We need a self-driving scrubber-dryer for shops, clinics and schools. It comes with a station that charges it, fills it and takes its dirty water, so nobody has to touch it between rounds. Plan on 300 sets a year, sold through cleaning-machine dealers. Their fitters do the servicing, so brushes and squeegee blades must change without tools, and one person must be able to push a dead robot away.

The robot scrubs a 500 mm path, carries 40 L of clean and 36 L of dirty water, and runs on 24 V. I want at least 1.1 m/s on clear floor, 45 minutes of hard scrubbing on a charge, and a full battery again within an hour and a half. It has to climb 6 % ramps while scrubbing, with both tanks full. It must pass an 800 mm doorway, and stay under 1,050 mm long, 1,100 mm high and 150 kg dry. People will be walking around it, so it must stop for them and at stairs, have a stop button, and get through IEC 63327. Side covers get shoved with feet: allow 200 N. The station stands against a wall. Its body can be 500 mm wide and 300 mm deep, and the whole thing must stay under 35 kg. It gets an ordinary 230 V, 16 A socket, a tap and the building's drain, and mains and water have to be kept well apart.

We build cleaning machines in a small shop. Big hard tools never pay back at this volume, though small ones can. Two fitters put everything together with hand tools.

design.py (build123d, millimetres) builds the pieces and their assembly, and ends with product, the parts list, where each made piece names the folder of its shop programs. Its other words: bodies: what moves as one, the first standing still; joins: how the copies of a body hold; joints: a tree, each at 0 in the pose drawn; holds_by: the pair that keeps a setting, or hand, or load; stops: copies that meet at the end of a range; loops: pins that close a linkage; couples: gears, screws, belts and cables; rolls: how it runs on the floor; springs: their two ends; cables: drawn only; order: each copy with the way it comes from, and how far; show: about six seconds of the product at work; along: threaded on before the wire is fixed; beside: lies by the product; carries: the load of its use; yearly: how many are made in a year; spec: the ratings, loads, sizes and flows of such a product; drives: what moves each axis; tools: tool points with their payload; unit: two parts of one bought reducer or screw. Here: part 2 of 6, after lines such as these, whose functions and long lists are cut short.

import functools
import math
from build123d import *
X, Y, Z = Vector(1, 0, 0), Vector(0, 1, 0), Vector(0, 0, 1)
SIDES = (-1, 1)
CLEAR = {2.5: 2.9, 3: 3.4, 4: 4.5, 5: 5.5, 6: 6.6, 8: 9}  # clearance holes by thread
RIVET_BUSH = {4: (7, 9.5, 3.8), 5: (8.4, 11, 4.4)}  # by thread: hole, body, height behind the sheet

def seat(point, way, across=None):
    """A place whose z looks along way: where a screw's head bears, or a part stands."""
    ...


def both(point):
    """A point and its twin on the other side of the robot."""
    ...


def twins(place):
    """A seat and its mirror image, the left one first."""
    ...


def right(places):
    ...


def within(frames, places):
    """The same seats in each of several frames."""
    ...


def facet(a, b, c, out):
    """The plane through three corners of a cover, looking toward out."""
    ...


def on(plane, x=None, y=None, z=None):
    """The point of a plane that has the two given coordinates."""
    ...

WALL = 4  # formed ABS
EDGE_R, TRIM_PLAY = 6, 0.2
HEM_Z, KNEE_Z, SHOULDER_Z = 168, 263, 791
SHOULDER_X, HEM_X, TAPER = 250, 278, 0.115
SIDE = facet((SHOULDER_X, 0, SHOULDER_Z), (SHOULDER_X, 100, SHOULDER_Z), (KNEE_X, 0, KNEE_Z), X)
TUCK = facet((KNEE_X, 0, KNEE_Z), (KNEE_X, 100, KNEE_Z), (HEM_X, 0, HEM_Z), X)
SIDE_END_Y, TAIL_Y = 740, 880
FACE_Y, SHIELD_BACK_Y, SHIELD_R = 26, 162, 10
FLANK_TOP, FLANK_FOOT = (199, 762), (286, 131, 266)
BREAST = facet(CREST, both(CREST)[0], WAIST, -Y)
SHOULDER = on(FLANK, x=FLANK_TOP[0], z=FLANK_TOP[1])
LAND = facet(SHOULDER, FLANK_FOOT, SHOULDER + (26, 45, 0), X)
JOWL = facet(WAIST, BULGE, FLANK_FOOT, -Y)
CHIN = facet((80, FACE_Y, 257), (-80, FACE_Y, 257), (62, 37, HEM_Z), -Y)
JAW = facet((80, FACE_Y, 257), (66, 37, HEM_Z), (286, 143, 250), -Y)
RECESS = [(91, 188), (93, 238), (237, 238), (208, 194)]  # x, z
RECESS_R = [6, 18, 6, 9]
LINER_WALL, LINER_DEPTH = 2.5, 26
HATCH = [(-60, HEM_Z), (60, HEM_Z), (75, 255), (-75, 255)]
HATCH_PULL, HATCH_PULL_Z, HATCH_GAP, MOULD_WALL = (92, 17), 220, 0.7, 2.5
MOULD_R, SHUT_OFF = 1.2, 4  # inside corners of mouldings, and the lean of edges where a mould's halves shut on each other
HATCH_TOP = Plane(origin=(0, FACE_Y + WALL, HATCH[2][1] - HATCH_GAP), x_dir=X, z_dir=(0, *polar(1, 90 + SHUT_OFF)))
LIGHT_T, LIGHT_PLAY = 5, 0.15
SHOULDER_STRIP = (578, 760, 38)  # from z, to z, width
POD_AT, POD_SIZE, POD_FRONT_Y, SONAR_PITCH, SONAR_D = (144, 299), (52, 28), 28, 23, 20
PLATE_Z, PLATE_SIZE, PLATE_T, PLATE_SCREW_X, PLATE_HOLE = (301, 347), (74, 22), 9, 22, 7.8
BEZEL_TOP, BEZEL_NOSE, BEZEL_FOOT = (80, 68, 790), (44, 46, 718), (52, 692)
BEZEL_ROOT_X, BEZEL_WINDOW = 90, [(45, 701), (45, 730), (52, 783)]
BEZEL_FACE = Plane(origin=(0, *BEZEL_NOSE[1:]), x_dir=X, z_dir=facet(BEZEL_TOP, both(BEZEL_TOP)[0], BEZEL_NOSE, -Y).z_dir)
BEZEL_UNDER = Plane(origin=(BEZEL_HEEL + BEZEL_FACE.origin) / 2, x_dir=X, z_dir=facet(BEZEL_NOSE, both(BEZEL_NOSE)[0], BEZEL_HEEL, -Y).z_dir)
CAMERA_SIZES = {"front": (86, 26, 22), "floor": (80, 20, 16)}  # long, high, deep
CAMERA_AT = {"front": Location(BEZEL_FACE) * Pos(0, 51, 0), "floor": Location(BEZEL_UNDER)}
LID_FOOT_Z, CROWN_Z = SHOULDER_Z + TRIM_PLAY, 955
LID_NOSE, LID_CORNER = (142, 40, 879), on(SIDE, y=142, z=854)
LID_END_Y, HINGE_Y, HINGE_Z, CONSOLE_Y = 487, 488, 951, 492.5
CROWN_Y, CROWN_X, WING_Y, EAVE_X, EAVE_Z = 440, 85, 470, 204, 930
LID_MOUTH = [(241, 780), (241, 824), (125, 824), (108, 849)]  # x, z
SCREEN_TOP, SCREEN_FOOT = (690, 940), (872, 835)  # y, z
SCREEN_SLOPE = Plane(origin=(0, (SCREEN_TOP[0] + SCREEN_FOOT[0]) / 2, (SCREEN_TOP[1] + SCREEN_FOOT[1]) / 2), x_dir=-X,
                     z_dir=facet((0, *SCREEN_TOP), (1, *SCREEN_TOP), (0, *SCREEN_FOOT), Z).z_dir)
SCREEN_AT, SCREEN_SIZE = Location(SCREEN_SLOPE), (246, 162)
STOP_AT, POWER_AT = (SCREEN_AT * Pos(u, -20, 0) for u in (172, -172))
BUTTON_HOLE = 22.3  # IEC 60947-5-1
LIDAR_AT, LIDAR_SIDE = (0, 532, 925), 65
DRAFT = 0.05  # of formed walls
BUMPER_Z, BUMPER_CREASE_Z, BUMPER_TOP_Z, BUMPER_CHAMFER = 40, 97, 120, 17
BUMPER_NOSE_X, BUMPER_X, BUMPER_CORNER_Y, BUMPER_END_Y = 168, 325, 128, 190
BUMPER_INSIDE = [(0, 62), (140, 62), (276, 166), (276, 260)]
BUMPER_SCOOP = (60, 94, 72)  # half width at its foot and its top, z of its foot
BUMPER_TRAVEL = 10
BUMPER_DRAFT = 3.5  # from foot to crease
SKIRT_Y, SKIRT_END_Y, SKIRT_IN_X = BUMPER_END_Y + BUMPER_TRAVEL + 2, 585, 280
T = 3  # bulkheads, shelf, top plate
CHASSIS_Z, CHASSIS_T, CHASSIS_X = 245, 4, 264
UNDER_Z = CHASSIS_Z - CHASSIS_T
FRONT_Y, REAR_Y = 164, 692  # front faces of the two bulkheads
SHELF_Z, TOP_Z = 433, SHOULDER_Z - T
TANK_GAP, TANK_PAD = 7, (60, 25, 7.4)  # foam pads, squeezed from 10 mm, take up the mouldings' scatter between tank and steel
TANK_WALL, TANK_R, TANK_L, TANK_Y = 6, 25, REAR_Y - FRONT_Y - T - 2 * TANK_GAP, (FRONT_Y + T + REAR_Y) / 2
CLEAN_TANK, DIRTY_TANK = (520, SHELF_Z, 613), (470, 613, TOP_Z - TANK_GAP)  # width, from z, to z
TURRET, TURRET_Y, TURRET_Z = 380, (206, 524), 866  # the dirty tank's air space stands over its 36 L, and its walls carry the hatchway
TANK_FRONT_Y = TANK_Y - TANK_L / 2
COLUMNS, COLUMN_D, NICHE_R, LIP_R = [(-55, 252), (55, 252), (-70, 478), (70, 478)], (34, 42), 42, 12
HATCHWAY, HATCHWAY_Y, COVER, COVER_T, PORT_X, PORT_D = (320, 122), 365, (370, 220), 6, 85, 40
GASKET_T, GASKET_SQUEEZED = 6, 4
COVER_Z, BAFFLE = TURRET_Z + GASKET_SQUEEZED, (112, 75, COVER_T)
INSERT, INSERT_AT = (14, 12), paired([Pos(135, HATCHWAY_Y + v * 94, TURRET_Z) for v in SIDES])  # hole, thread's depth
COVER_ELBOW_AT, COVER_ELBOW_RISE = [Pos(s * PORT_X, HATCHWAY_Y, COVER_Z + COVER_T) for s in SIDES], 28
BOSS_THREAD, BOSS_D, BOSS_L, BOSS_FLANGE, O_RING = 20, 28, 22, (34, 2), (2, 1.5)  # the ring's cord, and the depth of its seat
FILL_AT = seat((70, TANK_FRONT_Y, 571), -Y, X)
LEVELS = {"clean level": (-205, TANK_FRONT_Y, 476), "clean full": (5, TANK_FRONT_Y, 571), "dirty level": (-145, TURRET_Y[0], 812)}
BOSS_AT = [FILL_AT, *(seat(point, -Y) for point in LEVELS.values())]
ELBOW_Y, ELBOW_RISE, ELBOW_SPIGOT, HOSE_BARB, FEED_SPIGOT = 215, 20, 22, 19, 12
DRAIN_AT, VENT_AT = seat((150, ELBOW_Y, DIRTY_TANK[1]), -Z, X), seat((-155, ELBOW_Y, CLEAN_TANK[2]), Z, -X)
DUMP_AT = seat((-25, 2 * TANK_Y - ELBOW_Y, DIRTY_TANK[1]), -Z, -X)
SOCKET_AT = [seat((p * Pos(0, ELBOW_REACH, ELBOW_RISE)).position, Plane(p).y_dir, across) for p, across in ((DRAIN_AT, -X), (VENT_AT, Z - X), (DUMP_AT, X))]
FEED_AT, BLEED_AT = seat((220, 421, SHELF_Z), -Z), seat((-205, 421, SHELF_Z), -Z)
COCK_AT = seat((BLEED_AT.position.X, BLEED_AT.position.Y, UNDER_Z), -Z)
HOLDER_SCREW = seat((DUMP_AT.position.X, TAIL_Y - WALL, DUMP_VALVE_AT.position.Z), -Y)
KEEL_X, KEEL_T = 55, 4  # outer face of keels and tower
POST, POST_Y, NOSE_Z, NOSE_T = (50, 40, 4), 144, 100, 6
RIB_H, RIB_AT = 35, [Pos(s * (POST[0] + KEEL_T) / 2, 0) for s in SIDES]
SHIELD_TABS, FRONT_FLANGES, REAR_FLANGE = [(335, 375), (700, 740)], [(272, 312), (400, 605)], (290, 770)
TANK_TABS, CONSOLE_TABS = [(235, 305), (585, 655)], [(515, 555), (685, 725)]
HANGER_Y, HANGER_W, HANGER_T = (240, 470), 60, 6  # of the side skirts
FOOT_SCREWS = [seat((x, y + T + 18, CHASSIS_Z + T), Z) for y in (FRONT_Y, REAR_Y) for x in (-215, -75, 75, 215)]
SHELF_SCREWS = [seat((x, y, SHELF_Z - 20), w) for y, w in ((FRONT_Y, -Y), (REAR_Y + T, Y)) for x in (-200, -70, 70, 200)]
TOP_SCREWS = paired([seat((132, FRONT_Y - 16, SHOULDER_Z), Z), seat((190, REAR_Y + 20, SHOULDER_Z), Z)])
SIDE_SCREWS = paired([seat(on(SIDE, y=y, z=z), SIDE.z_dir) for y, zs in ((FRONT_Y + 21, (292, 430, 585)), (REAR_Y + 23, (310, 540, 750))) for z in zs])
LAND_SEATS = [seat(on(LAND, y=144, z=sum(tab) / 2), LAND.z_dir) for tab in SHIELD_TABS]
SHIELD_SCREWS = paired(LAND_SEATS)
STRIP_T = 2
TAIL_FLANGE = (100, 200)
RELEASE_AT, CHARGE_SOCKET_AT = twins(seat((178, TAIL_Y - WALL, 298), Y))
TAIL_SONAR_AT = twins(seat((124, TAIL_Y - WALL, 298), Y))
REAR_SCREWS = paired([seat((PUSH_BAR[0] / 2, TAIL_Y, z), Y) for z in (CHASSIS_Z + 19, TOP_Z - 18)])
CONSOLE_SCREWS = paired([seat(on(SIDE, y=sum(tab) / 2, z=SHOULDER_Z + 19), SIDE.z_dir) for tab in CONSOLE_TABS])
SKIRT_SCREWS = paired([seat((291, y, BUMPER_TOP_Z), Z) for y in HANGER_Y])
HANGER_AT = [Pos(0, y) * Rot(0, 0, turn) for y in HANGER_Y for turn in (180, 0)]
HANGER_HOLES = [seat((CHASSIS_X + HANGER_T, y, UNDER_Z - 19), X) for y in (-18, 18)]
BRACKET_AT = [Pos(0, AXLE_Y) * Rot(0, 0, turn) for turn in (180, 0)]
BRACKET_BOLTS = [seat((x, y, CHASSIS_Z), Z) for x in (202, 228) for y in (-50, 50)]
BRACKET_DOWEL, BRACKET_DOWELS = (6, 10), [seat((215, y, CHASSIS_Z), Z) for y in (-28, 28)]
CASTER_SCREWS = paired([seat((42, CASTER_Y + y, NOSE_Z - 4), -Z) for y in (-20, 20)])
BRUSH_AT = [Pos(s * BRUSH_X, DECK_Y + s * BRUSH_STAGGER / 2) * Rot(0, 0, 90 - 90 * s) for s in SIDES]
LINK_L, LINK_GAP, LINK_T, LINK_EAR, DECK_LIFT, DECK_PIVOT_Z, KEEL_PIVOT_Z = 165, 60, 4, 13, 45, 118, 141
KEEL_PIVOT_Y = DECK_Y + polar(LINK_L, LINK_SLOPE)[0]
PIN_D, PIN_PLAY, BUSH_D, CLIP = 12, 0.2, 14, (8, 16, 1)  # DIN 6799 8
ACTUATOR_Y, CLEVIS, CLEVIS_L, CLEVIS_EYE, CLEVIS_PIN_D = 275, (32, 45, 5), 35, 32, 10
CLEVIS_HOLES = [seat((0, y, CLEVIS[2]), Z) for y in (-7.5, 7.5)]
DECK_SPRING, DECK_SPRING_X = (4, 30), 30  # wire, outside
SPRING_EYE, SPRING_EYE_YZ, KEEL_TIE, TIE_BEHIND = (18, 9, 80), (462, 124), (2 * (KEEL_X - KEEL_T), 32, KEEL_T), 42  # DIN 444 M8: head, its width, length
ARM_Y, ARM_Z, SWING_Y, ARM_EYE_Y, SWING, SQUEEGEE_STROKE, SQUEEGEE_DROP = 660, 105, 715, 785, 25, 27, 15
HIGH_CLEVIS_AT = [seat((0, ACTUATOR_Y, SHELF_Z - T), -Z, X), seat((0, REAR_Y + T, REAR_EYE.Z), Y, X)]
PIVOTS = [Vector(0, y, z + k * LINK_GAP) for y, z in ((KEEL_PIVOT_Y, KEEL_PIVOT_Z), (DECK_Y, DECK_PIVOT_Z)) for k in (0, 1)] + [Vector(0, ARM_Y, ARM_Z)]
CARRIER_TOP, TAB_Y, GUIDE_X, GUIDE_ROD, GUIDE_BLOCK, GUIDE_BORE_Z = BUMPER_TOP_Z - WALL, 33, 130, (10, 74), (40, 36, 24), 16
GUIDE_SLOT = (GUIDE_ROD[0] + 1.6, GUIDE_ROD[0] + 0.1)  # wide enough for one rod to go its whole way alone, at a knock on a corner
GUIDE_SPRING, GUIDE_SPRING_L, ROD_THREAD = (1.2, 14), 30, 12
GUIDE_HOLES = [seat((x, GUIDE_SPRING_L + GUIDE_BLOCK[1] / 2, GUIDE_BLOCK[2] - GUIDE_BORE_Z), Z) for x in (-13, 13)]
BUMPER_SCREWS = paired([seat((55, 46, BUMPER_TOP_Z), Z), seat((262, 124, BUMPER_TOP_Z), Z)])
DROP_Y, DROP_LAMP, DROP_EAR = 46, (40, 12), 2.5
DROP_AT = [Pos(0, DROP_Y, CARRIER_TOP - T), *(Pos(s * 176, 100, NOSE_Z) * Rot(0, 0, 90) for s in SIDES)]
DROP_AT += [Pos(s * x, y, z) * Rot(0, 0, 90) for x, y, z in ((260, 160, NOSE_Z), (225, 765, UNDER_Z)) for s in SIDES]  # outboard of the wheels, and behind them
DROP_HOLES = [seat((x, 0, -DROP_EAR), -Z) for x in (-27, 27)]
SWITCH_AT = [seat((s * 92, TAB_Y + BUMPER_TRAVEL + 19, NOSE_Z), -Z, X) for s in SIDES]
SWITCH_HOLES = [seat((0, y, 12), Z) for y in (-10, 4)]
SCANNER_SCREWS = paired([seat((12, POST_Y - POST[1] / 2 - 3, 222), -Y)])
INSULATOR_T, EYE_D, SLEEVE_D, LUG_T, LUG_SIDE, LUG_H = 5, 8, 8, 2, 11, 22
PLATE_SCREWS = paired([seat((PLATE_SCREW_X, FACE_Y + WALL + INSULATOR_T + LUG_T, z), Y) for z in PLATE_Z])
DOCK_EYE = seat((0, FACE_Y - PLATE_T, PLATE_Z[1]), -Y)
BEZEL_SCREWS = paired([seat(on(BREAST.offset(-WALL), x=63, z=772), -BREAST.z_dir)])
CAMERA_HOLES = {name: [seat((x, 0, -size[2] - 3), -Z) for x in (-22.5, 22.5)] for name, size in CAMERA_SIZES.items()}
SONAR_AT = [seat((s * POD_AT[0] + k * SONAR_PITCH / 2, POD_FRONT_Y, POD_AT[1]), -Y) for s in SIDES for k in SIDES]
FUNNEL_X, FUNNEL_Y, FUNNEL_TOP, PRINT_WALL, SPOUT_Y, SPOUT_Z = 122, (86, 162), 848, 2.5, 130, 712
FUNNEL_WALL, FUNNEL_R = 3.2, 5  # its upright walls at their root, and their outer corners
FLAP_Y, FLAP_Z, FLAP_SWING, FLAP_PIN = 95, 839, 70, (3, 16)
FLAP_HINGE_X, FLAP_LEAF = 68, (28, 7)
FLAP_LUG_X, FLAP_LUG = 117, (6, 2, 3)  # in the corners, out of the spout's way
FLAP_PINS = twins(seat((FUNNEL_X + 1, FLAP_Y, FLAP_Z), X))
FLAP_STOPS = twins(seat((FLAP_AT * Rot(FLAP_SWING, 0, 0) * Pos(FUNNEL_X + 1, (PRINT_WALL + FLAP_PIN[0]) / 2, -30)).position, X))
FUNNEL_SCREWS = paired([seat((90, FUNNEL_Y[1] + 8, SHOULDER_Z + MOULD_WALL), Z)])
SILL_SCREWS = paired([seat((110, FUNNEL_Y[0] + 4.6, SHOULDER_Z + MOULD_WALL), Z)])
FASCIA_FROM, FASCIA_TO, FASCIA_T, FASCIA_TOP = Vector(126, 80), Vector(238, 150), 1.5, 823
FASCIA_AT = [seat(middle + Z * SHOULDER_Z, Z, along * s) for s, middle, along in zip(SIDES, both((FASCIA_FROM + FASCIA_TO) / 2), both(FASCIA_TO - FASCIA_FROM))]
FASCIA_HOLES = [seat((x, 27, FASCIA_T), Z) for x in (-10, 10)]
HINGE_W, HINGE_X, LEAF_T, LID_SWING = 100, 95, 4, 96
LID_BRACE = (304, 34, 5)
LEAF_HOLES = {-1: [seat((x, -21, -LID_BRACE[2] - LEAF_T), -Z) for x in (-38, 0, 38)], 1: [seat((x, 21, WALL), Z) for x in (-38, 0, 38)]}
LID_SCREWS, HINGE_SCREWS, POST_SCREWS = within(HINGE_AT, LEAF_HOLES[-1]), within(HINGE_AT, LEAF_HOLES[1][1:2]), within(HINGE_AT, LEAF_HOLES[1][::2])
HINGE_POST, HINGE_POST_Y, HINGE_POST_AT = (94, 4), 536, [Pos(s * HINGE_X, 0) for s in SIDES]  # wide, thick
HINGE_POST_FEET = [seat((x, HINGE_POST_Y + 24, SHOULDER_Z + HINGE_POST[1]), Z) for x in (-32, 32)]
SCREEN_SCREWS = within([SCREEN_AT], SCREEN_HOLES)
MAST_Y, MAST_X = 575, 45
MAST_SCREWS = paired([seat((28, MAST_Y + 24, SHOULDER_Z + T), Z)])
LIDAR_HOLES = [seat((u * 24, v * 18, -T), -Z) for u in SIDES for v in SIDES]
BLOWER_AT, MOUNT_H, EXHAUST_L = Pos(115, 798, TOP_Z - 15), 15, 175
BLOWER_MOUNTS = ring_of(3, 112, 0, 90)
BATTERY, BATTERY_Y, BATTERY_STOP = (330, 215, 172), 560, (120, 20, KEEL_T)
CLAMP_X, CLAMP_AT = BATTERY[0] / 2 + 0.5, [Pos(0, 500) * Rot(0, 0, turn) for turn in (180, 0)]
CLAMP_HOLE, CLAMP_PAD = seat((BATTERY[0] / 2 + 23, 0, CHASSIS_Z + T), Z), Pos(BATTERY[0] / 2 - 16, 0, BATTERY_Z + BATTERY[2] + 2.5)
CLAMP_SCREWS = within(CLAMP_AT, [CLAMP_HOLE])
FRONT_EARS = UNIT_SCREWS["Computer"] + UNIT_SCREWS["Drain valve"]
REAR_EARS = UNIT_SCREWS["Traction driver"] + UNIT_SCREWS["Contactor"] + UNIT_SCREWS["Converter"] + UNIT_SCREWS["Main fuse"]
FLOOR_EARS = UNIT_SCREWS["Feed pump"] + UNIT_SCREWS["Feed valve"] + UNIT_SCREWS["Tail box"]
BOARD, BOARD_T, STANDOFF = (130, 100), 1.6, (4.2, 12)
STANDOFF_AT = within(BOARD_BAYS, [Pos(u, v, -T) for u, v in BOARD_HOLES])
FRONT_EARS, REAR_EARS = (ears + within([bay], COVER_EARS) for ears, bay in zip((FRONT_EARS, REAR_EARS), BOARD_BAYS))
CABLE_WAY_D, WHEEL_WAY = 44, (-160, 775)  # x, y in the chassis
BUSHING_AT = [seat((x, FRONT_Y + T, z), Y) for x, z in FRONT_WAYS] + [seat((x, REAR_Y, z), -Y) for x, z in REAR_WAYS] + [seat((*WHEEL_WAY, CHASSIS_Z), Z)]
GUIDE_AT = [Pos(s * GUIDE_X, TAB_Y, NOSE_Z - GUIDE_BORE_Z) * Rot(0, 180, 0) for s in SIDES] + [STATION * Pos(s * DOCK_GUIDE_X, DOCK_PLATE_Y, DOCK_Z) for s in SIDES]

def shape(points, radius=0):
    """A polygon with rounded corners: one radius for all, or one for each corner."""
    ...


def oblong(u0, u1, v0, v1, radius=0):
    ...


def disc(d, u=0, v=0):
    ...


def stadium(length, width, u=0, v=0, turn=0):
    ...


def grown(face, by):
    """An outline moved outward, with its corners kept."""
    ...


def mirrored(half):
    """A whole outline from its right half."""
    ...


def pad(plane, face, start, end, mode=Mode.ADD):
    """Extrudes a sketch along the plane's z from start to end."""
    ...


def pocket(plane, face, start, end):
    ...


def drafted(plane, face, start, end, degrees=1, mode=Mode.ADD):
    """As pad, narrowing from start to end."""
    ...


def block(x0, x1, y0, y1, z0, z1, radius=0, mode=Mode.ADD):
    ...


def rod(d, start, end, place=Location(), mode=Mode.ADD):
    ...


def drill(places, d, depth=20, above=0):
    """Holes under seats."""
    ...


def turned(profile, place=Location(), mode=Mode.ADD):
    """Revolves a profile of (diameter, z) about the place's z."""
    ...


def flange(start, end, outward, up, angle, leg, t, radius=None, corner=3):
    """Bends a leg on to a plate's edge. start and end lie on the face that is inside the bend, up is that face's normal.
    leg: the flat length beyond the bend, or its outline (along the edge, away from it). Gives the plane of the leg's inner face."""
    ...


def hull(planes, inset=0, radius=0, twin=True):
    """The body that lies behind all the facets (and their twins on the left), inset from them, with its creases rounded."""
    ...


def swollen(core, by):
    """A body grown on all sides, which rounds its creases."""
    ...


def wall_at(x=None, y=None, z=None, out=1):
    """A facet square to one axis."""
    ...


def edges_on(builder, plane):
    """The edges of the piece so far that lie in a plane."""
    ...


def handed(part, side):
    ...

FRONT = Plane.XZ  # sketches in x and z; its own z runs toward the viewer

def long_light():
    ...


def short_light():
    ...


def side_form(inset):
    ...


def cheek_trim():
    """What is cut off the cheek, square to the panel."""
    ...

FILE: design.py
def make_side_panel(side):
    with BuildPart() as panel:
        add(side_form(0))
        add(side_form(WALL), mode=Mode.SUBTRACT)
        block(200, 400, 0, SIDE_END_Y, HEM_Z, SHOULDER_Z, mode=Mode.INTERSECT)
        pocket(SIDE, cheek_trim(), 5, -130)
        drill(right(SIDE_SCREWS), CLEAR[5], 10)
    return handed(panel.part, side)


@functools.cache
def rear_form(inset):
    """The rear cover."""
    top, knee, hem = on(SIDE, y=SIDE_END_Y, z=SHOULDER_Z), on(SIDE, y=SIDE_END_Y, z=KNEE_Z), on(TUCK, y=SIDE_END_Y, z=HEM_Z)
    flank, foot = facet(top, knee, top + (-100 * DRAFT, 100, 0), X), facet(knee, hem, knee + (-100 * DRAFT, 100, 0), X)
    corner = facet(on(flank, y=835, z=SHOULDER_Z), on(flank, y=835, z=KNEE_Z), on(flank, y=835, z=SHOULDER_Z) + (-45, 45, 0), Y)
    bounds = [wall_at(y=SIDE_END_Y - 30, out=-1), wall_at(z=SHOULDER_Z + 30), wall_at(z=HEM_Z - 30, out=-1)]
    return hull([flank, foot, corner, wall_at(y=TAIL_Y), *bounds], inset, EDGE_R)


def rear_windows():
    """In x and z."""
    return {"vents for the blower's cooling air": [stadium(110, 8, s * 110, z) for s in SIDES for z in range(620, 740, 20)],
            "openings for brake release, charging socket and sonars": [disc(36, p.position.X, p.position.Z) for p in (RELEASE_AT, CHARGE_SOCKET_AT, *TAIL_SONAR_AT)],
            "way of the dump hose": [stadium(90, 48, DUMP_AT.position.X, 562, 90)],
            "notch for the suction hose": [oblong(-70, 70, HEM_Z - 12, 225, 10)]}


def make_rear_cover():
    with BuildPart() as cover:
        add(rear_form(0))
        add(rear_form(WALL), mode=Mode.SUBTRACT)
        block(-400, 400, SIDE_END_Y + 2, TAIL_Y + 1, HEM_Z, SHOULDER_Z, mode=Mode.INTERSECT)
        for window in sum(rear_windows().values(), []):
            pocket(FRONT, window, -TAIL_Y - 1, -TAIL_Y + 10)
        drill(REAR_SCREWS + [HOLDER_SCREW], CLEAR[5], 10)
    return cover.part


def roof_facets():
    """What lid and console share: the crown, the eaves and the sides."""
    eave = facet((EAVE_X, CROWN_Y, CROWN_Z), (EAVE_X, 600, CROWN_Z), on(SIDE, y=CROWN_Y, z=EAVE_Z), Z)
    return [wall_at(z=CROWN_Z), eave, SIDE, wall_at(z=LID_FOOT_Z - 30, out=-1)]


@functools.cache
def lid_form(inset):
    nose, corner, crown = Vector(LID_NOSE), LID_CORNER, Vector(CROWN_X, CROWN_Y, CROWN_Z)
    slope, wing = facet(nose, both(nose)[0], crown, Z), facet(nose, crown, (EAVE_X, WING_Y, CROWN_Z), Z)
    tip = facet(nose, corner, on(SIDE, y=WING_Y, z=EAVE_Z + 4), Z)
    down = Vector(0, -4.5, -55)
    brow, temple = facet(nose, both(nose)[0], nose + down, -Y), facet(nose, corner, nose + down, -Y)
    return hull([*roof_facets(), slope, wing, tip, brow, temple, wall_at(y=LID_END_Y + 30)], inset, EDGE_R)


def lid_mouth():
    return shape(mirrored(LID_MOUTH), [0, 4, 0, 4, 4, 0, 4, 0])


def make_lid():
    with BuildPart() as lid:
        add(lid_form(0))
        add(lid_form(WALL), mode=Mode.SUBTRACT)
        block(-400, 400, 0, LID_END_Y, LID_FOOT_Z, 1000, mode=Mode.INTERSECT)
        pocket(FRONT, lid_mouth(), 0, -170)
        for notch in hinge_notches():
            pocket(Plane.XY, notch, CROWN_Z - 10, CROWN_Z + 1)
    return lid.part


def make_lid_brace():
    """Bonded under the crown, it spreads the hinges' friction across the lid."""
    length, width, t = LID_BRACE
    with BuildPart() as brace:
        front = CROWN_Y + 2
        pad(Plane.XY, shape(mirrored([(CROWN_X, front), (length / 2, front + width / 2), (length / 2, front + width)]), 4), HINGE_Z - t, HINGE_Z)
        drill(LID_SCREWS, 4, LEAF_T + t)
    return brace.part


@functools.cache
def console_form(inset):
    """The fixed rear half of the top, with lidar, screen and stop button."""
    ridge = facet((0, 585, CROWN_Z), (1, 585, CROWN_Z), (0, *SCREEN_TOP), Z)
    tail = facet((0, TAIL_Y, LID_FOOT_Z), (1, TAIL_Y, LID_FOOT_Z), (0, TAIL_Y - 100 * DRAFT, LID_FOOT_Z + 100), Y)
    top = on(SIDE, y=SIDE_END_Y, z=SHOULDER_Z)
    flank = facet(top, on(SIDE, y=SIDE_END_Y, z=900), top + (-100 * DRAFT, 100, 0), X)
    heel = on(flank, y=835, z=SHOULDER_Z)
    corner = facet(heel, on(flank, y=833, z=900), heel + (-45, 45, 0), Y)
    return hull([*roof_facets(), ridge, SCREEN_SLOPE, tail, flank, corner, wall_at(y=CONSOLE_Y - 30, out=-1)], inset, EDGE_R)


def hinge_notches():
    return [oblong(x - HINGE_W / 2 - 3, x + HINGE_W / 2 + 3, HINGE_Y - 7, HINGE_Y + 7, 2) for x in (-HINGE_X, HINGE_X)]


def lidar_window():
    half = LIDAR_SIDE / 2 + 1
    return oblong(-half, half, LIDAR_AT[1] - half, LIDAR_AT[1] + half, 6)


def screen_window():
    return oblong(-SCREEN_SIZE[0] / 2 + 7, SCREEN_SIZE[0] / 2 - 7, -SCREEN_SIZE[1] / 2 + 7, SCREEN_SIZE[1] / 2 - 7, 5)


def make_console():
    with BuildPart() as console:
        add(console_form(0))
        add(console_form(WALL), mode=Mode.SUBTRACT)
        block(-400, 400, CONSOLE_Y, 1000, LID_FOOT_Z + 1, 1000, mode=Mode.INTERSECT)
        for window in (lidar_window(), *hinge_notches()):
            pocket(Plane.XY, window, CROWN_Z - 10, CROWN_Z + 1)
        pocket(SCREEN_AT, screen_window(), -8, 1)
        drill([STOP_AT, POWER_AT], BUTTON_HOLE, 8, 1)
        drill(CONSOLE_SCREWS, CLEAR[5], 10)
        drill(HINGE_SCREWS + POST_SCREWS + SCREEN_SCREWS, CLEAR[4], 12)
    return console.part


def rail_facets(start, end):
    """The upright face and the chamfer of the bumper between two corners of its foot."""
    start, end = Vector(*start, BUMPER_Z), Vector(*end, BUMPER_Z)
    inward = Z.cross(end - start).normalized()
    crease = start + inward * BUMPER_DRAFT + Z * (BUMPER_CREASE_Z - BUMPER_Z)
    top = start + inward * BUMPER_CHAMFER + Z * (BUMPER_TOP_Z - BUMPER_Z)
    return [facet(start, end, crease, -inward), facet(crease, crease + end - start, top, -inward)]


@functools.cache
def bumper_form(inset):
    corners = [(-BUMPER_NOSE_X, 0), (BUMPER_NOSE_X, 0), (BUMPER_X, BUMPER_CORNER_Y), (BUMPER_X, 400)]
    rails = [f for a, b in zip(corners, corners[1:]) for f in rail_facets(a, b)]
    foot_x, top_x, foot_z = BUMPER_SCOOP
    foot, top = on(rails[0], x=foot_x, z=foot_z), Vector(foot_x + 14, BUMPER_CHAMFER, BUMPER_TOP_Z)
    scoop = [facet(foot, both(foot)[0], top, Y), facet(foot, top, (top_x, BUMPER_DRAFT, BUMPER_CREASE_Z), Y)]
    with BuildPart() as form:
        add(hull([*rails, wall_at(z=BUMPER_TOP_Z), wall_at(z=BUMPER_Z - 20, out=-1), wall_at(y=BUMPER_END_Y + 30)], EDGE_R))
        add(hull([*scoop, wall_at(z=foot_z - 10, out=-1)], -EDGE_R), mode=Mode.SUBTRACT)
    return swollen(form.part, EDGE_R - inset)


def bumper_inside():
    return shape(mirrored(BUMPER_INSIDE[1:]), [60, 30, 0, 0, 30, 60])


def drop_window():
    return stadium(DROP_LAMP[0] + 2, DROP_LAMP[1] + 2, 0, DROP_Y)


def make_bumper():
    with BuildPart() as bumper:
        add(bumper_form(0))
        add(bumper_form(WALL), mode=Mode.SUBTRACT)
        block(-400, 400, -10, BUMPER_END_Y, BUMPER_Z, 200, mode=Mode.INTERSECT)
        pocket(Plane.XY, bumper_inside(), 100, 130)
        pocket(Plane.XY, drop_window(), 110, 130)
        drill(BUMPER_SCREWS, CLEAR[4], 10)
    return bumper.part


@functools.cache
def skirt_form(inset):
    corners = [(BUMPER_X, 0), (BUMPER_X, SKIRT_END_Y - 25), (BUMPER_X - 25, SKIRT_END_Y), (0, SKIRT_END_Y)]
    rails = [f for a, b in zip(corners, corners[1:]) for f in rail_facets(a, b)]
    bounds = [wall_at(z=BUMPER_Z - 20, out=-1), wall_at(y=SKIRT_Y - 30, out=-1), wall_at(x=SKIRT_IN_X - 60, out=-1)]
    return hull([*rails, wall_at(z=BUMPER_TOP_Z), *bounds], inset, EDGE_R, twin=False)


def make_side_skirt(side):
    """Comes off with two thumb screws; with the deck raised, the brush then slides out sideways."""
    with BuildPart() as skirt:
        add(skirt_form(0))
        add(skirt_form(WALL), mode=Mode.SUBTRACT)
        block(SKIRT_IN_X, 400, SKIRT_Y, 700, BUMPER_Z, 200, mode=Mode.INTERSECT)
        drill(right(SKIRT_SCREWS), CLEAR[4], 10)
    return handed(skirt.part, side)


# ---------------------------------------------------------------- trim on the shield and under the lid
def behind(plane, depth=0):
    """A facet turned round: what lies in front of the plane is kept."""
    return Plane(origin=plane.offset(-depth).origin, z_dir=-plane.z_dir)


def camera_outline(name, by=0):
    length, height, _ = CAMERA_SIZES[name]
    return stadium(length + 2 * by, height + 2 * by)


def make_bezel():
    root, heel = on(BREAST, x=BEZEL_ROOT_X, z=BEZEL_TOP[2]), on(BREAST, x=BEZEL_FOOT[0], z=BEZEL_FOOT[1])
    facets = [BEZEL_FACE, BEZEL_UNDER, facet(root, heel, BEZEL_NOSE, X), wall_at(z=BEZEL_TOP[2])]
    with BuildPart() as bezel:
        add(outside := hull([*facets, behind(BREAST)]))
        add(hull([*facets, behind(BREAST, 10)], 2), mode=Mode.SUBTRACT)
        for place in BEZEL_SCREWS:
            add(rod(8, -WALL - 30, -WALL, place, Mode.PRIVATE) & outside)
        for name, place in CAMERA_AT.items():
            depth, holes = CAMERA_SIZES[name][2], within([place], CAMERA_HOLES[name])
            pad(place, camera_outline(name, 1.6), -depth - 3, -1)  # a cup for each camera
            pocket(place, camera_outline(name, 0.3), -depth, 2)
            pocket(place, stadium(20, 10), -depth - 3, 0)  # for the plug
            drill(holes, CLEAR[3], 4)
        drill(BEZEL_SCREWS, 2.8, 15)
    return bezel.part


def make_bezel_face():
    top = BEZEL_FACE.to_local_coords(Vector(BEZEL_TOP))
    with BuildPart() as face:
        pad(Plane.XY, shape(mirrored([(BEZEL_NOSE[0] - 2, 1), (top.X - 3, top.Y - 1)]), 2), 0, 1)
        pocket(Pos(0, BEZEL_FACE.to_local_coords(CAMERA_AT["front"].position).Y), camera_outline("front", 0.4), 0, 1)
    return face.part


def make_pod(side):
    with BuildPart() as pod:
        nose, root = stadium(POD_SIZE[0] - 3, POD_SIZE[1] - 2, *POD_AT), stadium(POD_SIZE[0] + 14, POD_SIZE[1] + 10, POD_AT[0] + 2, POD_AT[1] + 2)
        loft([FRONT.offset(-POD_FRONT_Y) * nose, FRONT.offset(-POD_FRONT_Y - 50) * root], ruled=True)
        split(bisect_by=JOWL, keep=Keep.TOP)
        drill(right(SONAR_AT), SONAR_D + 0.3, 60)
    return handed(pod.part, side)


def liner_bore():
    return drafted(FRONT, grown(shape(RECESS, RECESS_R), -LINER_WALL), -30, -170, 0.6, Mode.PRIVATE)


def make_liner(side):
    window = shape(RECESS, RECESS_R)
    with BuildPart() as liner:
        drafted(FRONT, grown(window, -0.2), -30, -170, 0.6)
        add(hull([JAW, behind(JAW, LINER_DEPTH)], twin=False), mode=Mode.INTERSECT)
        lip = pad(FRONT, grown(window, 5), 0, -160, Mode.PRIVATE)
        add(lip & hull([JAW.offset(1.5), behind(JAW)], twin=False))
        add(liner_bore(), mode=Mode.SUBTRACT)
    return handed(liner.part, side)


def hatch_pull(wall):
    """The finger recess, or with its wall the cup behind it."""
    upright, (length, height) = Plane(origin=on(CHIN, x=0, z=HATCH_PULL_Z), x_dir=X, z_dir=CHIN.z_dir), HATCH_PULL
    mouth = shape(mirrored([(length / 2, -height / 2), (length / 2 - 3, height / 2)]), [2, 6, 6, 2])
    floor = shape(mirrored([(length / 2 - 6, -1), (length / 2 - 7, height / 2 - 2.5)]), [2, 3, 3, 2])
    sections = [grown(face, wall) if wall else face for face in (mouth, floor)]
    with BuildPart(mode=Mode.PRIVATE) as pull:
        loft([upright.offset(-wall / 2) * sections[0], upright.offset(-10 - wall) * sections[1]], ruled=True)
        fillet(edges_on(pull, upright.offset(-10 - wall)), MOULD_R + wall)
    return pull.part


def make_hatch():
    top = HATCH[2][1]
    with BuildPart() as hatch:
        pad(FRONT, grown(shape(HATCH, 2), -HATCH_GAP), 0, -60)
        add(hull([CHIN, behind(CHIN, MOULD_WALL), HATCH_TOP]), mode=Mode.INTERSECT)
        back = FACE_Y + WALL
        tab = [(back - 2, top - 4), (back - 2, on(HATCH_TOP, x=0, y=back - 2).Z), (back, top - HATCH_GAP), (back, top + 20), (back + 2.5, top + 20), (back + 2.5, top - 3.8)]
        pad(Plane.YZ, shape(tab, [0, 0, MOULD_R / 2, 0, 0, MOULD_R]), -50, 50)  # bonded behind the shield
        add(hatch_pull(MOULD_WALL))
        fillet(edges_on(hatch, CHIN.offset(-MOULD_WALL)).filter_by(lambda e: abs(e.center().X) < 49 and HEM_Z + 5 < e.center().Z < top - 2), MOULD_R)
        add(hatch_pull(0), mode=Mode.SUBTRACT)
    return hatch.part


def make_long_light():
    with BuildPart() as light:
        pad(Plane.XY, long_light(), -LIGHT_T / 2, LIGHT_T / 2)
    return light.part


def make_short_light():
    with BuildPart() as light:
        pad(Plane.XY, short_light(), -LIGHT_T / 2, LIGHT_T / 2)
    return light.part


def flat_twins(plane):
    """Places for a flat piece that is centred on its plane: turned over on the left, as drawn on the right."""
    return [seat(both(plane.origin)[0], -both(plane.z_dir)[0], both(plane.x_dir)[0]), Location(plane)]


def lamp_places(plane, start, end):
    """A strip of LEDs behind a diffuser, from one point in x and z to another."""
    a, b = (on(plane, x=x, z=z) - plane.z_dir * (LIGHT_T - 0.5) for x, z in (start, end))
    return [seat(p, w, u) for p, w, u in zip(both((a + b) / 2), both(-plane.z_dir), both(b - a))]


def make_shoulder_strip():
    low, high, width = SHOULDER_STRIP
    u = [LAND.to_local_coords(SHOULDER + (Vector(FLANK_FOOT) - SHOULDER) * ((SHOULDER.Z - z) / (SHOULDER.Z - FLANK_FOOT[2]))).X for z in (high, low)]
    back = math.copysign(1, LAND.y_dir.Y)
    with BuildPart() as strip:
        pad(Plane.XY, shape([(u[0], back), (u[1], back), (u[1] + 8, back * width), (u[0] - 10, back * (width + 10))], 1), -STRIP_T / 2, STRIP_T / 2)
        drill([Location(LAND).inverse() * LAND_SEATS[1]], CLEAR[4], 5, 5)
    return strip.part


def make_plate(eye):
    """A charging plate; the upper one has the docking eye."""
    with BuildPart() as plate:
        pad(Plane.XY, stadium(*PLATE_SIZE), 0, PLATE_T)
        chamfer(plate.faces().sort_by(Axis.Z)[-1].edges(), 1)
        drill([seat((s * PLATE_SCREW_X, 0, 0), -Z) for s in SIDES], 5, PLATE_HOLE)
        if eye:
            rod(EYE_D, 0, PLATE_T, mode=Mode.SUBTRACT)
    return plate.part


def make_insulator():
    with BuildPart() as insulator:
        pad(FRONT, oblong(-38, 38, PLATE_Z[0] - 14, PLATE_Z[1] + 14, 5), -FACE_Y - WALL, -FACE_Y - WALL - INSULATOR_T)
        drill(PLATE_SCREWS, SLEEVE_D + 0.4, 20)
        drill([DOCK_EYE], EYE_D + 1, 30)
    return insulator.part


def funnel_bowl(inset):
    (front, back), (x, y) = FUNNEL_Y, (FILL_AT.position.X, SPOUT_Y)
    rim = oblong(-104 + inset, 104 - inset, front + 6 + inset, back - 4 - inset, 8 - inset)
    neck = oblong(x - 16 + inset, x + 16 - inset, y - 14 + inset, y + 14 - inset, 8 - inset)
    with BuildPart(mode=Mode.PRIVATE) as bowl:
        bottom = Plane.XY.offset(SPOUT_Z + 22 + inset)
        loft([Plane.XY.offset(SHOULDER_Z + inset) * rim, bottom * neck], ruled=True)
        turned([(0, SPOUT_Z), (19 - 2 * inset, SPOUT_Z), (19.6 - 2 * inset, SPOUT_Z + 23 + inset), (0, SPOUT_Z + 23 + inset)], Pos(x, y))
        fillet(edges_on(bowl, bottom).sort_by(SortBy.LENGTH)[-1], MOULD_R + inset / 2)  # the spout's root
    return bowl.part


def funnel_walls(inset):
    """The section of the back and side walls, which thin toward their top."""
    (front, back), rest = FUNNEL_Y, FUNNEL_WALL - inset
    half = [(FUNNEL_X - inset, back - inset), (FUNNEL_X - inset, front + 1 + inset), (FUNNEL_X - rest, front + 1 + inset), (FUNNEL_X - rest, back - rest)]
    radii = [FUNNEL_R - inset, 0, 0, FUNNEL_R - rest]
    return shape(mirrored(half), radii + radii[::-1])


def funnel_moulding():
    """Takes the station's spout behind the slot and leads the water to the fill hose."""
    (front, back), w, floor = FUNNEL_Y, MOULD_WALL, SHOULDER_Z + MOULD_WALL
    with BuildPart() as funnel:
        block(-FUNNEL_X, FUNNEL_X, front, back, SHOULDER_Z, floor, [0, 0, FUNNEL_R, FUNNEL_R])
        loft([Plane.XY.offset(floor) * funnel_walls(0), Plane.XY.offset(FUNNEL_TOP) * funnel_walls(0.57)], ruled=True)
        fillet(edges_on(funnel, Plane.XY.offset(floor)).filter_by(lambda e: abs(e.center().X) < FUNNEL_X - FUNNEL_WALL + 0.1 and front + 2 < e.center().Y < back - 1), MOULD_R)
        ear = [(back - 1, SHOULDER_Z), (back + 15, SHOULDER_Z), (back + 15, floor), (back + 0.2, floor), (back - 0.2, floor + 3), (back - 1, floor + 3)]
        pad(Plane.YZ, shape(ear, [0, 0, 0, MOULD_R, 0, 0]), -100, 100)
        add(funnel_bowl(0))
        fillet(funnel.faces().filter_by(Plane.XY).sort_by_distance((0, front + 2, SHOULDER_Z))[0].inner_wires().edges(), MOULD_R)
        add(funnel_bowl(w), mode=Mode.SUBTRACT)
        (wide, thick, high), face = FLAP_LUG, FLAP_Y - PRINT_WALL / 2
        for s in SIDES:
            block(s * FLAP_LUG_X - wide / 2, s * FLAP_LUG_X + wide / 2, face - thick, face, floor, floor + high)  # the flap hangs against these
        drill(FUNNEL_SCREWS, CLEAR[3], w)
        drill(SILL_SCREWS, CLEAR[2.5], w)
    return funnel.part


def make_funnel():
    moulding = funnel_moulding()
    with BuildPart() as funnel:
        add(moulding)
        drill(FLAP_PINS, FLAP_PIN[0] + 0.3, 12)
        drill(FLAP_STOPS, FLAP_PIN[0] + 0.1, 12)
    return funnel.part


def make_flap():
    half, axis = FUNNEL_X - 4, seat((0, 0, 0), X)
    with BuildPart() as flap:
        block(-half, half, -PRINT_WALL / 2, PRINT_WALL / 2, SHOULDER_Z + 3.5 - FLAP_Z, 0)
        rod(7, -half, half, axis)
        for s in SIDES:  # two hinges with their screw heads; the flap turns on its end pins
            x = s * FLAP_HINGE_X
            pad(FRONT, oblong(x - FLAP_LEAF[0] / 2, x + FLAP_LEAF[0] / 2, -FLAP_LEAF[1] / 2, FLAP_LEAF[1] / 2, 1), 0, 4.2)
            pad(FRONT, oblong(x - 8, x + 8, -12, 0, 1), 0, 2.8)
            rod(10, x - 5, x + 5, axis)
            for u in (-10, 10):
                pad(FRONT, disc(4, x + u), 4.2, 5.4)
        drill(twins(seat((half, 0, 0), X)), FLAP_PIN[0] + 0.15, 14)
    return flap.part


def make_fascia():
    """The black band beside the slot."""
    half, t = (FASCIA_TO - FASCIA_FROM).length / 2, FASCIA_T
    with BuildPart() as fascia:
        pad(FRONT, oblong(-half, half, 2 * t, FASCIA_TOP - SHOULDER_Z, 1), 0, -t)
        flange((-22, t, 2 * t), (22, t, 2 * t), -Z, Y, 90, 33, t)
        drill(FASCIA_HOLES, CLEAR[3])
    return fascia.part


# ---------------------------------------------------------------- frame
def make_chassis():
    t, half, end = CHASSIS_T, CHASSIS_X - 2 * CHASSIS_T, TAIL_Y - WALL - 2 * CHASSIS_T
    with BuildPart() as chassis:
        outline = mirrored([(36, POST_Y - 28), (36, FRONT_Y), (half, FRONT_Y), (half, end - 50), (half - 50, end)])
        pad(Plane.XY, shape(outline, [6, 6, 0, 0, 0, 0, 0, 0, 6, 6]), UNDER_Z, CHASSIS_Z)
        for s in SIDES:
            flange((s * half, FRONT_Y + 10, UNDER_Z), (s * half, end - 60, UNDER_Z), s * X, -Z, 90, 28, t)
            flange((s * TAIL_FLANGE[0], end, CHASSIS_Z), (s * TAIL_FLANGE[1], end, CHASSIS_Z), Y, Z, 90, 70, t)
        for place in BRUSH_AT:  # the brush motors rise through the plate, with their leads and hoses
            pocket(place, stadium(140, 100, 0, 16, 90), UNDER_Z, CHASSIS_Z)
        pocket(Plane.XY, oblong(-23, 23, ACTUATOR_Y - 40, ACTUATOR_Y + 40, 15), UNDER_Z, CHASSIS_Z)
        pocket(Plane.XY, oblong(-100, 100, 733, 852, 20), UNDER_Z, CHASSIS_Z)  # actuator, suction hose and exhaust air
        pocket(Plane.XY, oblong(-60, 60, 840, TAIL_Y), UNDER_Z, CHASSIS_Z)
        drill(BUSHING_AT[4:], CABLE_WAY_D, t)
        for s in SIDES:
            pocket(Plane.XY, oblong(s * 115 - 35, s * 115 + 35, 490, 630, 20), UNDER_Z, CHASSIS_Z)
        drill(within(BRACKET_AT, BRACKET_BOLTS), CLEAR[8], t)
        drill(within(BRACKET_AT, BRACKET_DOWELS), BRACKET_DOWEL[0] + 0.2, t)
        drill(FOOT_SCREWS + CLAMP_SCREWS + REAR_SCREWS[:2], RIVET_BUSH[5][0], 10)
        drill(FLOOR_EARS + within(HANGER_AT, HANGER_HOLES), 4, 12)
        drill([RELEASE_AT, CHARGE_SOCKET_AT], BUTTON_HOLE, t)
        drill(TAIL_SONAR_AT, SONAR_D + 0.3, t)
        drill([COCK_AT], 16.5, t)
        for place in DROP_AT[5:]:
            pocket(place, stadium(DROP_LAMP[0] + 1, DROP_LAMP[1] + 1), 0, t)
        drill(within(DROP_AT[5:], DROP_HOLES), 2.5, 10)
    return chassis.part


def make_rib():
    """One of two on the chassis: they take the caster's moment off the nose post, and their ends stop the battery."""
    front, back = POST_Y - POST[1] / 2 - 4, BATTERY_Y - BATTERY[1] / 2 - 1
    outline = [(front, 0), (back, 0), (back, BATTERY_STOP[1]), (ACTUATOR_Y, RIB_H), (front + 25, RIB_H), (front, 12)]
    with BuildPart() as rib:
        pad(Plane.YZ, Pos(0, CHASSIS_Z) * shape(outline, [0, 0, 4, 0, 8, 4]), -KEEL_T / 2, KEEL_T / 2)
    return rib.part


def make_keel():
    """One of two plates under the chassis that carry the pivots of deck and squeegee."""
    y, ear = KEEL_PIVOT_Y, LINK_EAR + 1
    outline = [(y - ear, UNDER_Z), (y - ear, KEEL_PIVOT_Z - ear), (y + 12, 88), (y + 40, 88), (y + 66, 175), (ARM_Y - 40, 175),
               (ARM_Y - ear, ARM_Z - ear), (ARM_Y + ear, ARM_Z - ear), (ARM_Y + 50, UNDER_Z)]
    with BuildPart() as keel:
        pad(Plane.YZ, shape(outline, [0, 12, 8, 12, 15, 15, 12, 12, 0]), -KEEL_T / 2, KEEL_T / 2)
        drill([seat(PIVOTS[k], X) for k in (0, 1, 4)], PIN_D + PIN_PLAY, 5, 5)
    return keel.part


def make_keel_tie():
    """Two of them space the keels for welding. The front one takes the eye bolts, whose nuts stretch the deck's springs once the deck hangs."""
    length, width, t = KEEL_TIE
    with BuildPart() as tie:
        block(-length / 2, length / 2, -width / 2, width / 2, 0, t)
        drill([Pos(s * DECK_SPRING_X, 0, t) for s in SIDES], CLEAR[8])
    return tie.part


def make_post():
    w, h, wall = POST
    with BuildPart() as post:
        pad(Pos(0, POST_Y), oblong(-w / 2, w / 2, -h / 2, h / 2, 2 * wall), NOSE_Z + NOSE_T, UNDER_Z)
        pocket(Pos(0, POST_Y), oblong(-w / 2 + wall, w / 2 - wall, -h / 2 + wall, h / 2 - wall, wall), NOSE_Z, UNDER_Z)
        drill(SCANNER_SCREWS, 4, 10)
    return post.part

def make_nose_plate():
    front = TAB_Y + BUMPER_TRAVEL
    outline = mirrored([(70, 63), (80, front), (160, front), (194, 68), (272, 124), (272, 196), (248, 196), (236, 150), (194, 136), (70, 128), (31, 142), (31, POST_Y + 26)])
    with BuildPart() as plate:
        pad(Plane.XY, shape(outline, 4), NOSE_Z, NOSE_Z + NOSE_T)
        pocket(Plane.XY, disc(12, 0, POST_Y), NOSE_Z, NOSE_Z + NOSE_T)  # vents and drains the post
        for place in DROP_AT[1:5]:
            pocket(place, stadium(DROP_LAMP[0] + 1, DROP_LAMP[1] + 1), 0, NOSE_T)
        drill(CASTER_SCREWS, 6, 12)
        drill(within(GUIDE_AT[:2], GUIDE_HOLES), 5, 40)
        drill(within(DROP_AT[1:5], DROP_HOLES), 2.5, 10)
        drill(within(SWITCH_AT, SWITCH_HOLES), 3, 25)
    return plate.part


def side_edge(y, z):
    """Where the bend of a bulkhead's side flange starts, so that the flange lies on the side panel."""
    return on(SIDE.offset(-WALL - 2 * T), y=y, z=z)


def bulkhead_foot(y, start, end):
    flange((start, y + T, CHASSIS_Z + 2 * T), (end, y + T, CHASSIS_Z + 2 * T), -Z, Y, 90, 28, T)


def side_flanges(y, spans, leg):
    for low, high in spans:
        for a, b, out in zip(both(side_edge(y + T, low)), both(side_edge(y + T, high)), both(SIDE.z_dir)):
            flange(a, b, out, Y, 90, leg, T)


def make_front_bulkhead():
    y, top = FRONT_Y, TOP_Z - 2 * T

    def tab_edge(z):
        return on(LAND.offset(-WALL - 2 * T), y=y - T, z=z) + Y * T

    (a, b), (c, d), (e, f), (g, h) = FRONT_FLANGES[0], SHIELD_TABS[0], FRONT_FLANGES[1], SHIELD_TABS[1]
    edge = [side_edge(y, a), side_edge(y, b), tab_edge(c), tab_edge(d), side_edge(y, e), side_edge(y, f), tab_edge(g), tab_edge(h)]
    over_ribs = [(34, CHASSIS_Z + RIB_H + 3), (34, CHASSIS_Z + 2 * T)]
    outline = mirrored([*over_ribs, (270, CHASSIS_Z + 2 * T), *((p.X, p.Z) for p in edge), (200, top)])
    outward = Vector(LAND.z_dir.X, 0, LAND.z_dir.Z).normalized()
    with BuildPart() as bulkhead:
        pad(FRONT, shape(outline), -y, -y - T)
        for s in SIDES:
            bulkhead_foot(y, s * 42, s * 235)
        side_flanges(y, FRONT_FLANGES, 26)
        for low, high in SHIELD_TABS:
            for start, end, out in zip(both(tab_edge(low)), both(tab_edge(high)), both(outward)):
                flange(start, end, out, -Y, Y.get_angle(LAND.z_dir), 24, T)
        for s in SIDES:
            flange((s * 114, y, top), (s * 150, y, top), Z, -Y, 90, 24, T)
        pocket(FRONT, oblong(-110, 20, 610, 720, 20), -y, -y - T)
        drill(BUSHING_AT[:2], CABLE_WAY_D, T)
        drill(BOSS_AT[:3] + SOCKET_AT[:2], 48, 0, 2 * TANK_GAP)
        drill(FOOT_SCREWS[:4] + SHELF_SCREWS[:4], CLEAR[5], T)
        drill(TOP_SCREWS[:2] + SIDE_SCREWS[:6], RIVET_BUSH[5][0], 10)
        drill(SHIELD_SCREWS, RIVET_BUSH[4][0], 8)
        drill(FRONT_EARS, 4, 8)
        drill(STANDOFF_AT[:4], STANDOFF[0], 0, T)
    return bulkhead.part


def make_rear_bulkhead():
    y, top = REAR_Y, TOP_Z - 2 * T
    low, high = (side_edge(y, z) for z in REAR_FLANGE)
    with BuildPart() as bulkhead:
        pad(FRONT, shape(mirrored([(270, CHASSIS_Z + 2 * T), (low.X, low.Z), (high.X, high.Z), (225, top)])), -y, -y - T)
        bulkhead_foot(y, -235, 235)
        side_flanges(y, [REAR_FLANGE], 30)
        flange((-205, y + T, top), (205, y + T, top), Z, Y, 90, 26, T)
        for s in SIDES:
            pocket(FRONT, oblong(s * 95 - 75, s * 95 + 75, 630, 750, 20), -y, -y - T)
        drill(SOCKET_AT[2:], 48, 0, 2 * TANK_GAP)
        drill(BUSHING_AT[2:4], CABLE_WAY_D, T)
        drill(FOOT_SCREWS[4:] + SHELF_SCREWS[4:], CLEAR[5], T)
        drill(TOP_SCREWS[2:] + SIDE_SCREWS[6:], RIVET_BUSH[5][0], 10)
        drill(within(HIGH_CLEVIS_AT[1:], CLEVIS_HOLES) + REAR_EARS, 4, 10)
        drill(STANDOFF_AT[4:], STANDOFF[0], 0, T)
    return bulkhead.part


def make_shelf():
    half, front, back = CLEAN_TANK[0] / 2 + TANK_GAP - T, FRONT_Y + 3 * T, REAR_Y - 2 * T
    with BuildPart() as shelf:
        pad(Plane.XY, shape(mirrored([(235, front), (half, front + 40), (half, back)]), 3), SHELF_Z - T, SHELF_Z)
        for y, out in ((front, -Y), (back, Y)):
            flange((-215, y, SHELF_Z - T), (215, y, SHELF_Z - T), out, -Z, 90, 23, T)
        for s in SIDES:
            flange((s * half, front + 45, SHELF_Z), (s * half, back - 15, SHELF_Z), s * X, Z, 90, 52, T)
            for y in (370, 580):
                pocket(Plane.XY, oblong(s * 115 - 60, s * 115 + 60, y - 50, y + 50, 25), SHELF_Z - T, SHELF_Z)
        drill([FEED_AT, BLEED_AT], 38, 0, T)
        drill(SHELF_SCREWS, RIVET_BUSH[5][0], 8)
        drill(within(HIGH_CLEVIS_AT[:1], CLEVIS_HOLES), 4, 10)
    return shelf.part


def hatchway(by=0):
    half_x, half_y = HATCHWAY[0] / 2 + by, HATCHWAY[1] / 2 + by
    return oblong(-half_x, half_x, HATCHWAY_Y - half_y, HATCHWAY_Y + half_y, 30 + by)


def cover_outline(by=0):
    return Pos(0, HATCHWAY_Y) * oblong(-COVER[0] / 2 - by, COVER[0] / 2 + by, -COVER[1] / 2 - by, COVER[1] / 2 + by, 30 + by)


def make_top_plate():
    half, end, lean = DIRTY_TANK[0] / 2 + TANK_GAP - T, TAIL_Y - WALL - 2 * T, math.degrees(math.atan(TAPER))
    tab_x = on(SIDE.offset(-WALL - 2 * T), y=0, z=SHOULDER_Z + T).X
    with BuildPart() as plate:
        pad(Plane.XY, shape(mirrored([(125, 87.3), (138, 91), (152, 98), (212, 156), (half, 190), (half, end - 45), (half - 45, end)])), TOP_Z, SHOULDER_Z)
        for s in SIDES:
            for a, b in TANK_TABS:
                flange((s * half, a, TOP_Z), (s * half, b, TOP_Z), s * X, -Z, 90, 58, T)
            for a, b in CONSOLE_TABS:
                block(s * half, s * tab_x, a, b, TOP_Z, SHOULDER_Z)
                flange((s * tab_x, a, SHOULDER_Z), (s * tab_x, b, SHOULDER_Z), s * X, Z, 90 + lean, 27, T)
            flange((s * 110, end, TOP_Z), (s * 170, end, TOP_Z), Y, -Z, 90, 27, T)
        pocket(Plane.XY, turret_outline(TANK_GAP), TOP_Z, SHOULDER_Z)
        pocket(Plane.XY, stadium(24, 14, LEVELS["dirty level"][0], FRONT_Y + 11, 90), TOP_Z, SHOULDER_Z)  # for the float's lead
        block(-105, 105, FUNNEL_Y[0] - 10, FUNNEL_Y[1] - 2, TOP_Z, SHOULDER_Z, 8, Mode.SUBTRACT)
        block(-PORT_X - 70, -PORT_X + 26, 745, 850, TOP_Z, SHOULDER_Z, 20, Mode.SUBTRACT)  # suction hose and the console's leads
        pocket(BLOWER_AT, oblong(-25, 25, -56, 25, 20), MOUNT_H, MOUNT_H + T)
        drill(TOP_SCREWS + [BLOWER_AT * Pos(0, 0, MOUNT_H + T) * p for p in BLOWER_MOUNTS], CLEAR[5], T)
        drill(CONSOLE_SCREWS + REAR_SCREWS[2:], RIVET_BUSH[5][0], 9)
        drill(MAST_SCREWS + within(HINGE_POST_AT, HINGE_POST_FEET), 4, 9)
        drill(FUNNEL_SCREWS + within(FASCIA_AT, FASCIA_HOLES), 3, 8)
        drill(SILL_SCREWS, 2.5, 8)
    return plate.part


def make_mast():
    top = LIDAR_AT[2]
    with BuildPart() as mast:
        pad(FRONT, oblong(-MAST_X, MAST_X, SHOULDER_Z + 2 * T, top - 2 * T), -MAST_Y, -MAST_Y - T)
        flange((-MAST_X, MAST_Y + T, SHOULDER_Z + 2 * T), (MAST_X, MAST_Y + T, SHOULDER_Z + 2 * T), -Z, Y, 90, 30, T)
        flange((-MAST_X, MAST_Y, top - 2 * T), (MAST_X, MAST_Y, top - 2 * T), Z, -Y, 90, 72, T)
        pocket(FRONT, disc(30, 0, top - 40), -MAST_Y, -MAST_Y - T)
        drill(MAST_SCREWS, CLEAR[4])
        drill(within([Pos(*LIDAR_AT)], LIDAR_HOLES), CLEAR[3], T)
    return mast.part


def make_hinge_post():
    """Takes a hinge's friction down to the top plate; a suction hose passes through it."""
    (w, t), y = HINGE_POST, HINGE_POST_Y
    foot, top = SHOULDER_Z + 2 * t, HINGE_Z - LEAF_T - 2 * t
    with BuildPart() as post:
        pad(FRONT, oblong(-w / 2, w / 2, foot, top), -y, -y - t)
        flange((-w / 2, y + t, foot), (w / 2, y + t, foot), -Z, Y, 90, 28, t)
        flange((-w / 2, y, top), (w / 2, y, top), Z, -Y, 90, y - t - HINGE_Y - 12, t)
        pocket(FRONT, oblong(-28, 28, foot + 25, top - 20, 20), -y, -y - t)
        drill(HINGE_POST_FEET, CLEAR[4])
        holes = within([Pos(0, HINGE_Y, HINGE_Z)], LEAF_HOLES[1])
        drill(holes[::2], 4)
        drill(holes[1:2], 7)  # for the tip of the leaf's own screw
    return post.part


def make_hanger():
    """Carries a side skirt from the chassis."""
    foot, half, t = BUMPER_TOP_Z - WALL, HANGER_W / 2, HANGER_T
    radius = 1.5 * t
    with BuildPart() as hanger:
        pad(Plane.YZ, oblong(-half, half, foot + radius, UNDER_Z - 8, [0, 0, 4, 4]), CHASSIS_X, CHASSIS_X + t)
        flange((CHASSIS_X + t, -half, foot + radius), (CHASSIS_X + t, half, foot + radius), -Z, X, 90, 22, t, radius)
        drill(HANGER_HOLES, CLEAR[4])
        drill([Pos(SKIRT_SCREWS[1].position.X, 0, foot)], 4, t)
    return hanger.part


def make_battery_clamp():
    """With the right panel, the right clamp and its plugs off, the battery is drawn out on its rails."""
    x, foot, top = CLAMP_X, CHASSIS_Z + 2 * T, CLAMP_PAD.position.Z - T
    with BuildPart() as clamp:
        pad(Plane.YZ, oblong(-20, 20, foot, top), x, x + T)
        flange((x, -20, top), (x, 20, top), Z, -X, 90, 24, T)
        flange((x + T, -20, foot), (x + T, 20, foot), -Z, X, 90, 26, T)
        drill([CLAMP_HOLE], CLEAR[5])
    return clamp.part


# ---------------------------------------------------------------- bumper guides
def make_carrier():
    """The steel behind the bumper."""
    edge, low = TAB_Y + T, CARRIER_TOP - T
    outline = mirrored([(66, 26), (74, edge), (160, edge), (290, 132), (290, 165), (276, 165), (140, 64)])
    with BuildPart() as carrier:
        pad(Plane.XY, shape(outline, 3), low, CARRIER_TOP)
        for s in SIDES:
            flange((s * 82, edge, low), (s * 150, edge, low), -Y, -Z, 90, 38, T)
        pocket(DROP_AT[0], stadium(DROP_LAMP[0] + 1, DROP_LAMP[1] + 1), 0, T)
        drill(BUMPER_SCREWS, RIVET_BUSH[4][0], 10)
        drill(within(DROP_AT[:1], DROP_HOLES), 2.5, 10)
        drill([seat(p.position, Y) for p in GUIDE_AT[:2]], CLEAR[5], T)
    return carrier.part


def make_guide_block():
    w, length, h = GUIDE_BLOCK
    with BuildPart() as guide:
        block(-w / 2, w / 2, GUIDE_SPRING_L, GUIDE_SPRING_L + length, -GUIDE_BORE_Z, h - GUIDE_BORE_Z)
        pocket(FRONT, stadium(*GUIDE_SLOT), 0, -100)
        drill(GUIDE_HOLES, CLEAR[5], h)
    return guide.part


def clipped_rod(d, start, groove, end):
    """The profile of a rod with a groove for an E-clip at its far end."""
    return [(d - 1, start), (d, start + 0.5), (d, groove), (CLIP[0], groove), (CLIP[0], groove + CLIP[2] + 0.05), (d, groove + CLIP[2] + 0.05), (d, end - 1), (d - 2, end)]


def guide_rod_profile():
    return clipped_rod(GUIDE_ROD[0], 0, GUIDE_SPRING_L + GUIDE_BLOCK[1], GUIDE_ROD[1])


def make_guide_rod():
    with BuildPart() as guide:
        turned([(0, 0), *guide_rod_profile(), (0, GUIDE_ROD[1])])
        rod(5, 0, ROD_THREAD, mode=Mode.SUBTRACT)
    return guide.part


def make_spring(size, length):
    wire, outside = size
    with BuildPart() as spring:
        rod(outside, 0, length)
        rod(outside - 2 * wire, 0, length, mode=Mode.SUBTRACT)
    return spring.part


# ---------------------------------------------------------------- tanks
def column(x, y, low, high, inset):
    """Two cones of the mould that meet in the middle."""
    waist, mouth = (d / 2 + inset for d in COLUMN_D)
    outside = mouth + 2 * LIP_R
    half = [(waist, (low + high) / 2), (mouth, high - inset), (outside, high - inset), (outside, high + 1), (0, high + 1)]
    whole = [*((r, low + high - z) for r, z in half[:0:-1]), *half]
    section = shape(whole, [(LIP_R - inset) * (r == mouth) for r, _ in whole])
    revolve(Pos(x, y) * (Plane.XZ * section), Axis((x, y, 0), Z), mode=Mode.SUBTRACT)


def turret_outline(by=0):
    return oblong(-TURRET / 2 - by, TURRET / 2 + by, TURRET_Y[0] - by, TURRET_Y[1] + by, TANK_R + by)


@functools.cache
def tank_form(tank, inset):
    """A rounded box. Four hollow columns tie top to floor against the vacuum and the weight above; niches make room for the other tank's elbows."""
    width, low, high = tank
    radius, top = NICHE_R + inset, TURRET_Z if tank == DIRTY_TANK else high
    with BuildPart() as form:
        block(-width / 2 + inset, width / 2 - inset, TANK_FRONT_Y + inset, TANK_FRONT_Y + TANK_L - inset, low + inset, high - inset)
        fillet(form.edges(), TANK_R - inset)
        for elbow in (DRAIN_AT, DUMP_AT) if tank == CLEAN_TANK else (VENT_AT,):
            out = 2 * radius * Plane(elbow).y_dir.Y
            niche = shape([(0, out), (radius, out), (radius, -out / 2), (0, -out / 2)], [0, 0, radius - 10, 0])
            revolve(Pos(elbow.position) * niche, Axis(elbow.position, Y), mode=Mode.SUBTRACT)
            rim = [e for e in form.edges(Select.NEW) if min(abs(e.center().Z - low - inset), abs(e.center().Z - high + inset)) < 0.01]
            fillet(rim, LIP_R - inset)
        if tank == DIRTY_TANK:
            pad(Plane.XY, turret_outline(-inset), high - TANK_R, top - inset)
            foot = form.edges(Select.NEW)
            fillet(foot, 6 + inset)
            fillet(form.faces().sort_by(Axis.Z)[-1].edges(), LIP_R - inset)
        for x, y in COLUMNS:
            column(x, y, low, top, inset)
    return form.part


# The holes of the fittings that are spin-welded in
TANK_PORTS = {
    CLEAN_TANK: [*((p, BOSS_D) for p in BOSS_AT[:3]), (VENT_AT, ELBOW_SPIGOT), (FEED_AT, FEED_SPIGOT), (BLEED_AT, FEED_SPIGOT)],
    DIRTY_TANK: [(BOSS_AT[3], BOSS_D), (DRAIN_AT, ELBOW_SPIGOT), (DUMP_AT, ELBOW_SPIGOT), *((p, INSERT[0]) for p in INSERT_AT)],
}


def make_tank(tank):
    with BuildPart() as body:
        add(tank_form(tank, 0))
        add(tank_form(tank, TANK_WALL), mode=Mode.SUBTRACT)
        if tank == DIRTY_TANK:
            pocket(Plane.XY, hatchway(), TURRET_Z - TANK_WALL - 1, TURRET_Z)
        for place, d in TANK_PORTS[tank]:
            drill([place], d, TANK_WALL + 1)
    return body.part


def make_tank_cover():
    with BuildPart() as cover:
        pad(Plane.XY, cover_outline(), COVER_Z, COVER_Z + COVER_T)
        drill(COVER_ELBOW_AT, PORT_D + 0.5, COVER_T)
        drill(INSERT_AT, CLEAR[8], 0, GASKET_SQUEEZED + COVER_T)  # with room for the tank's shrinkage
    return cover.part
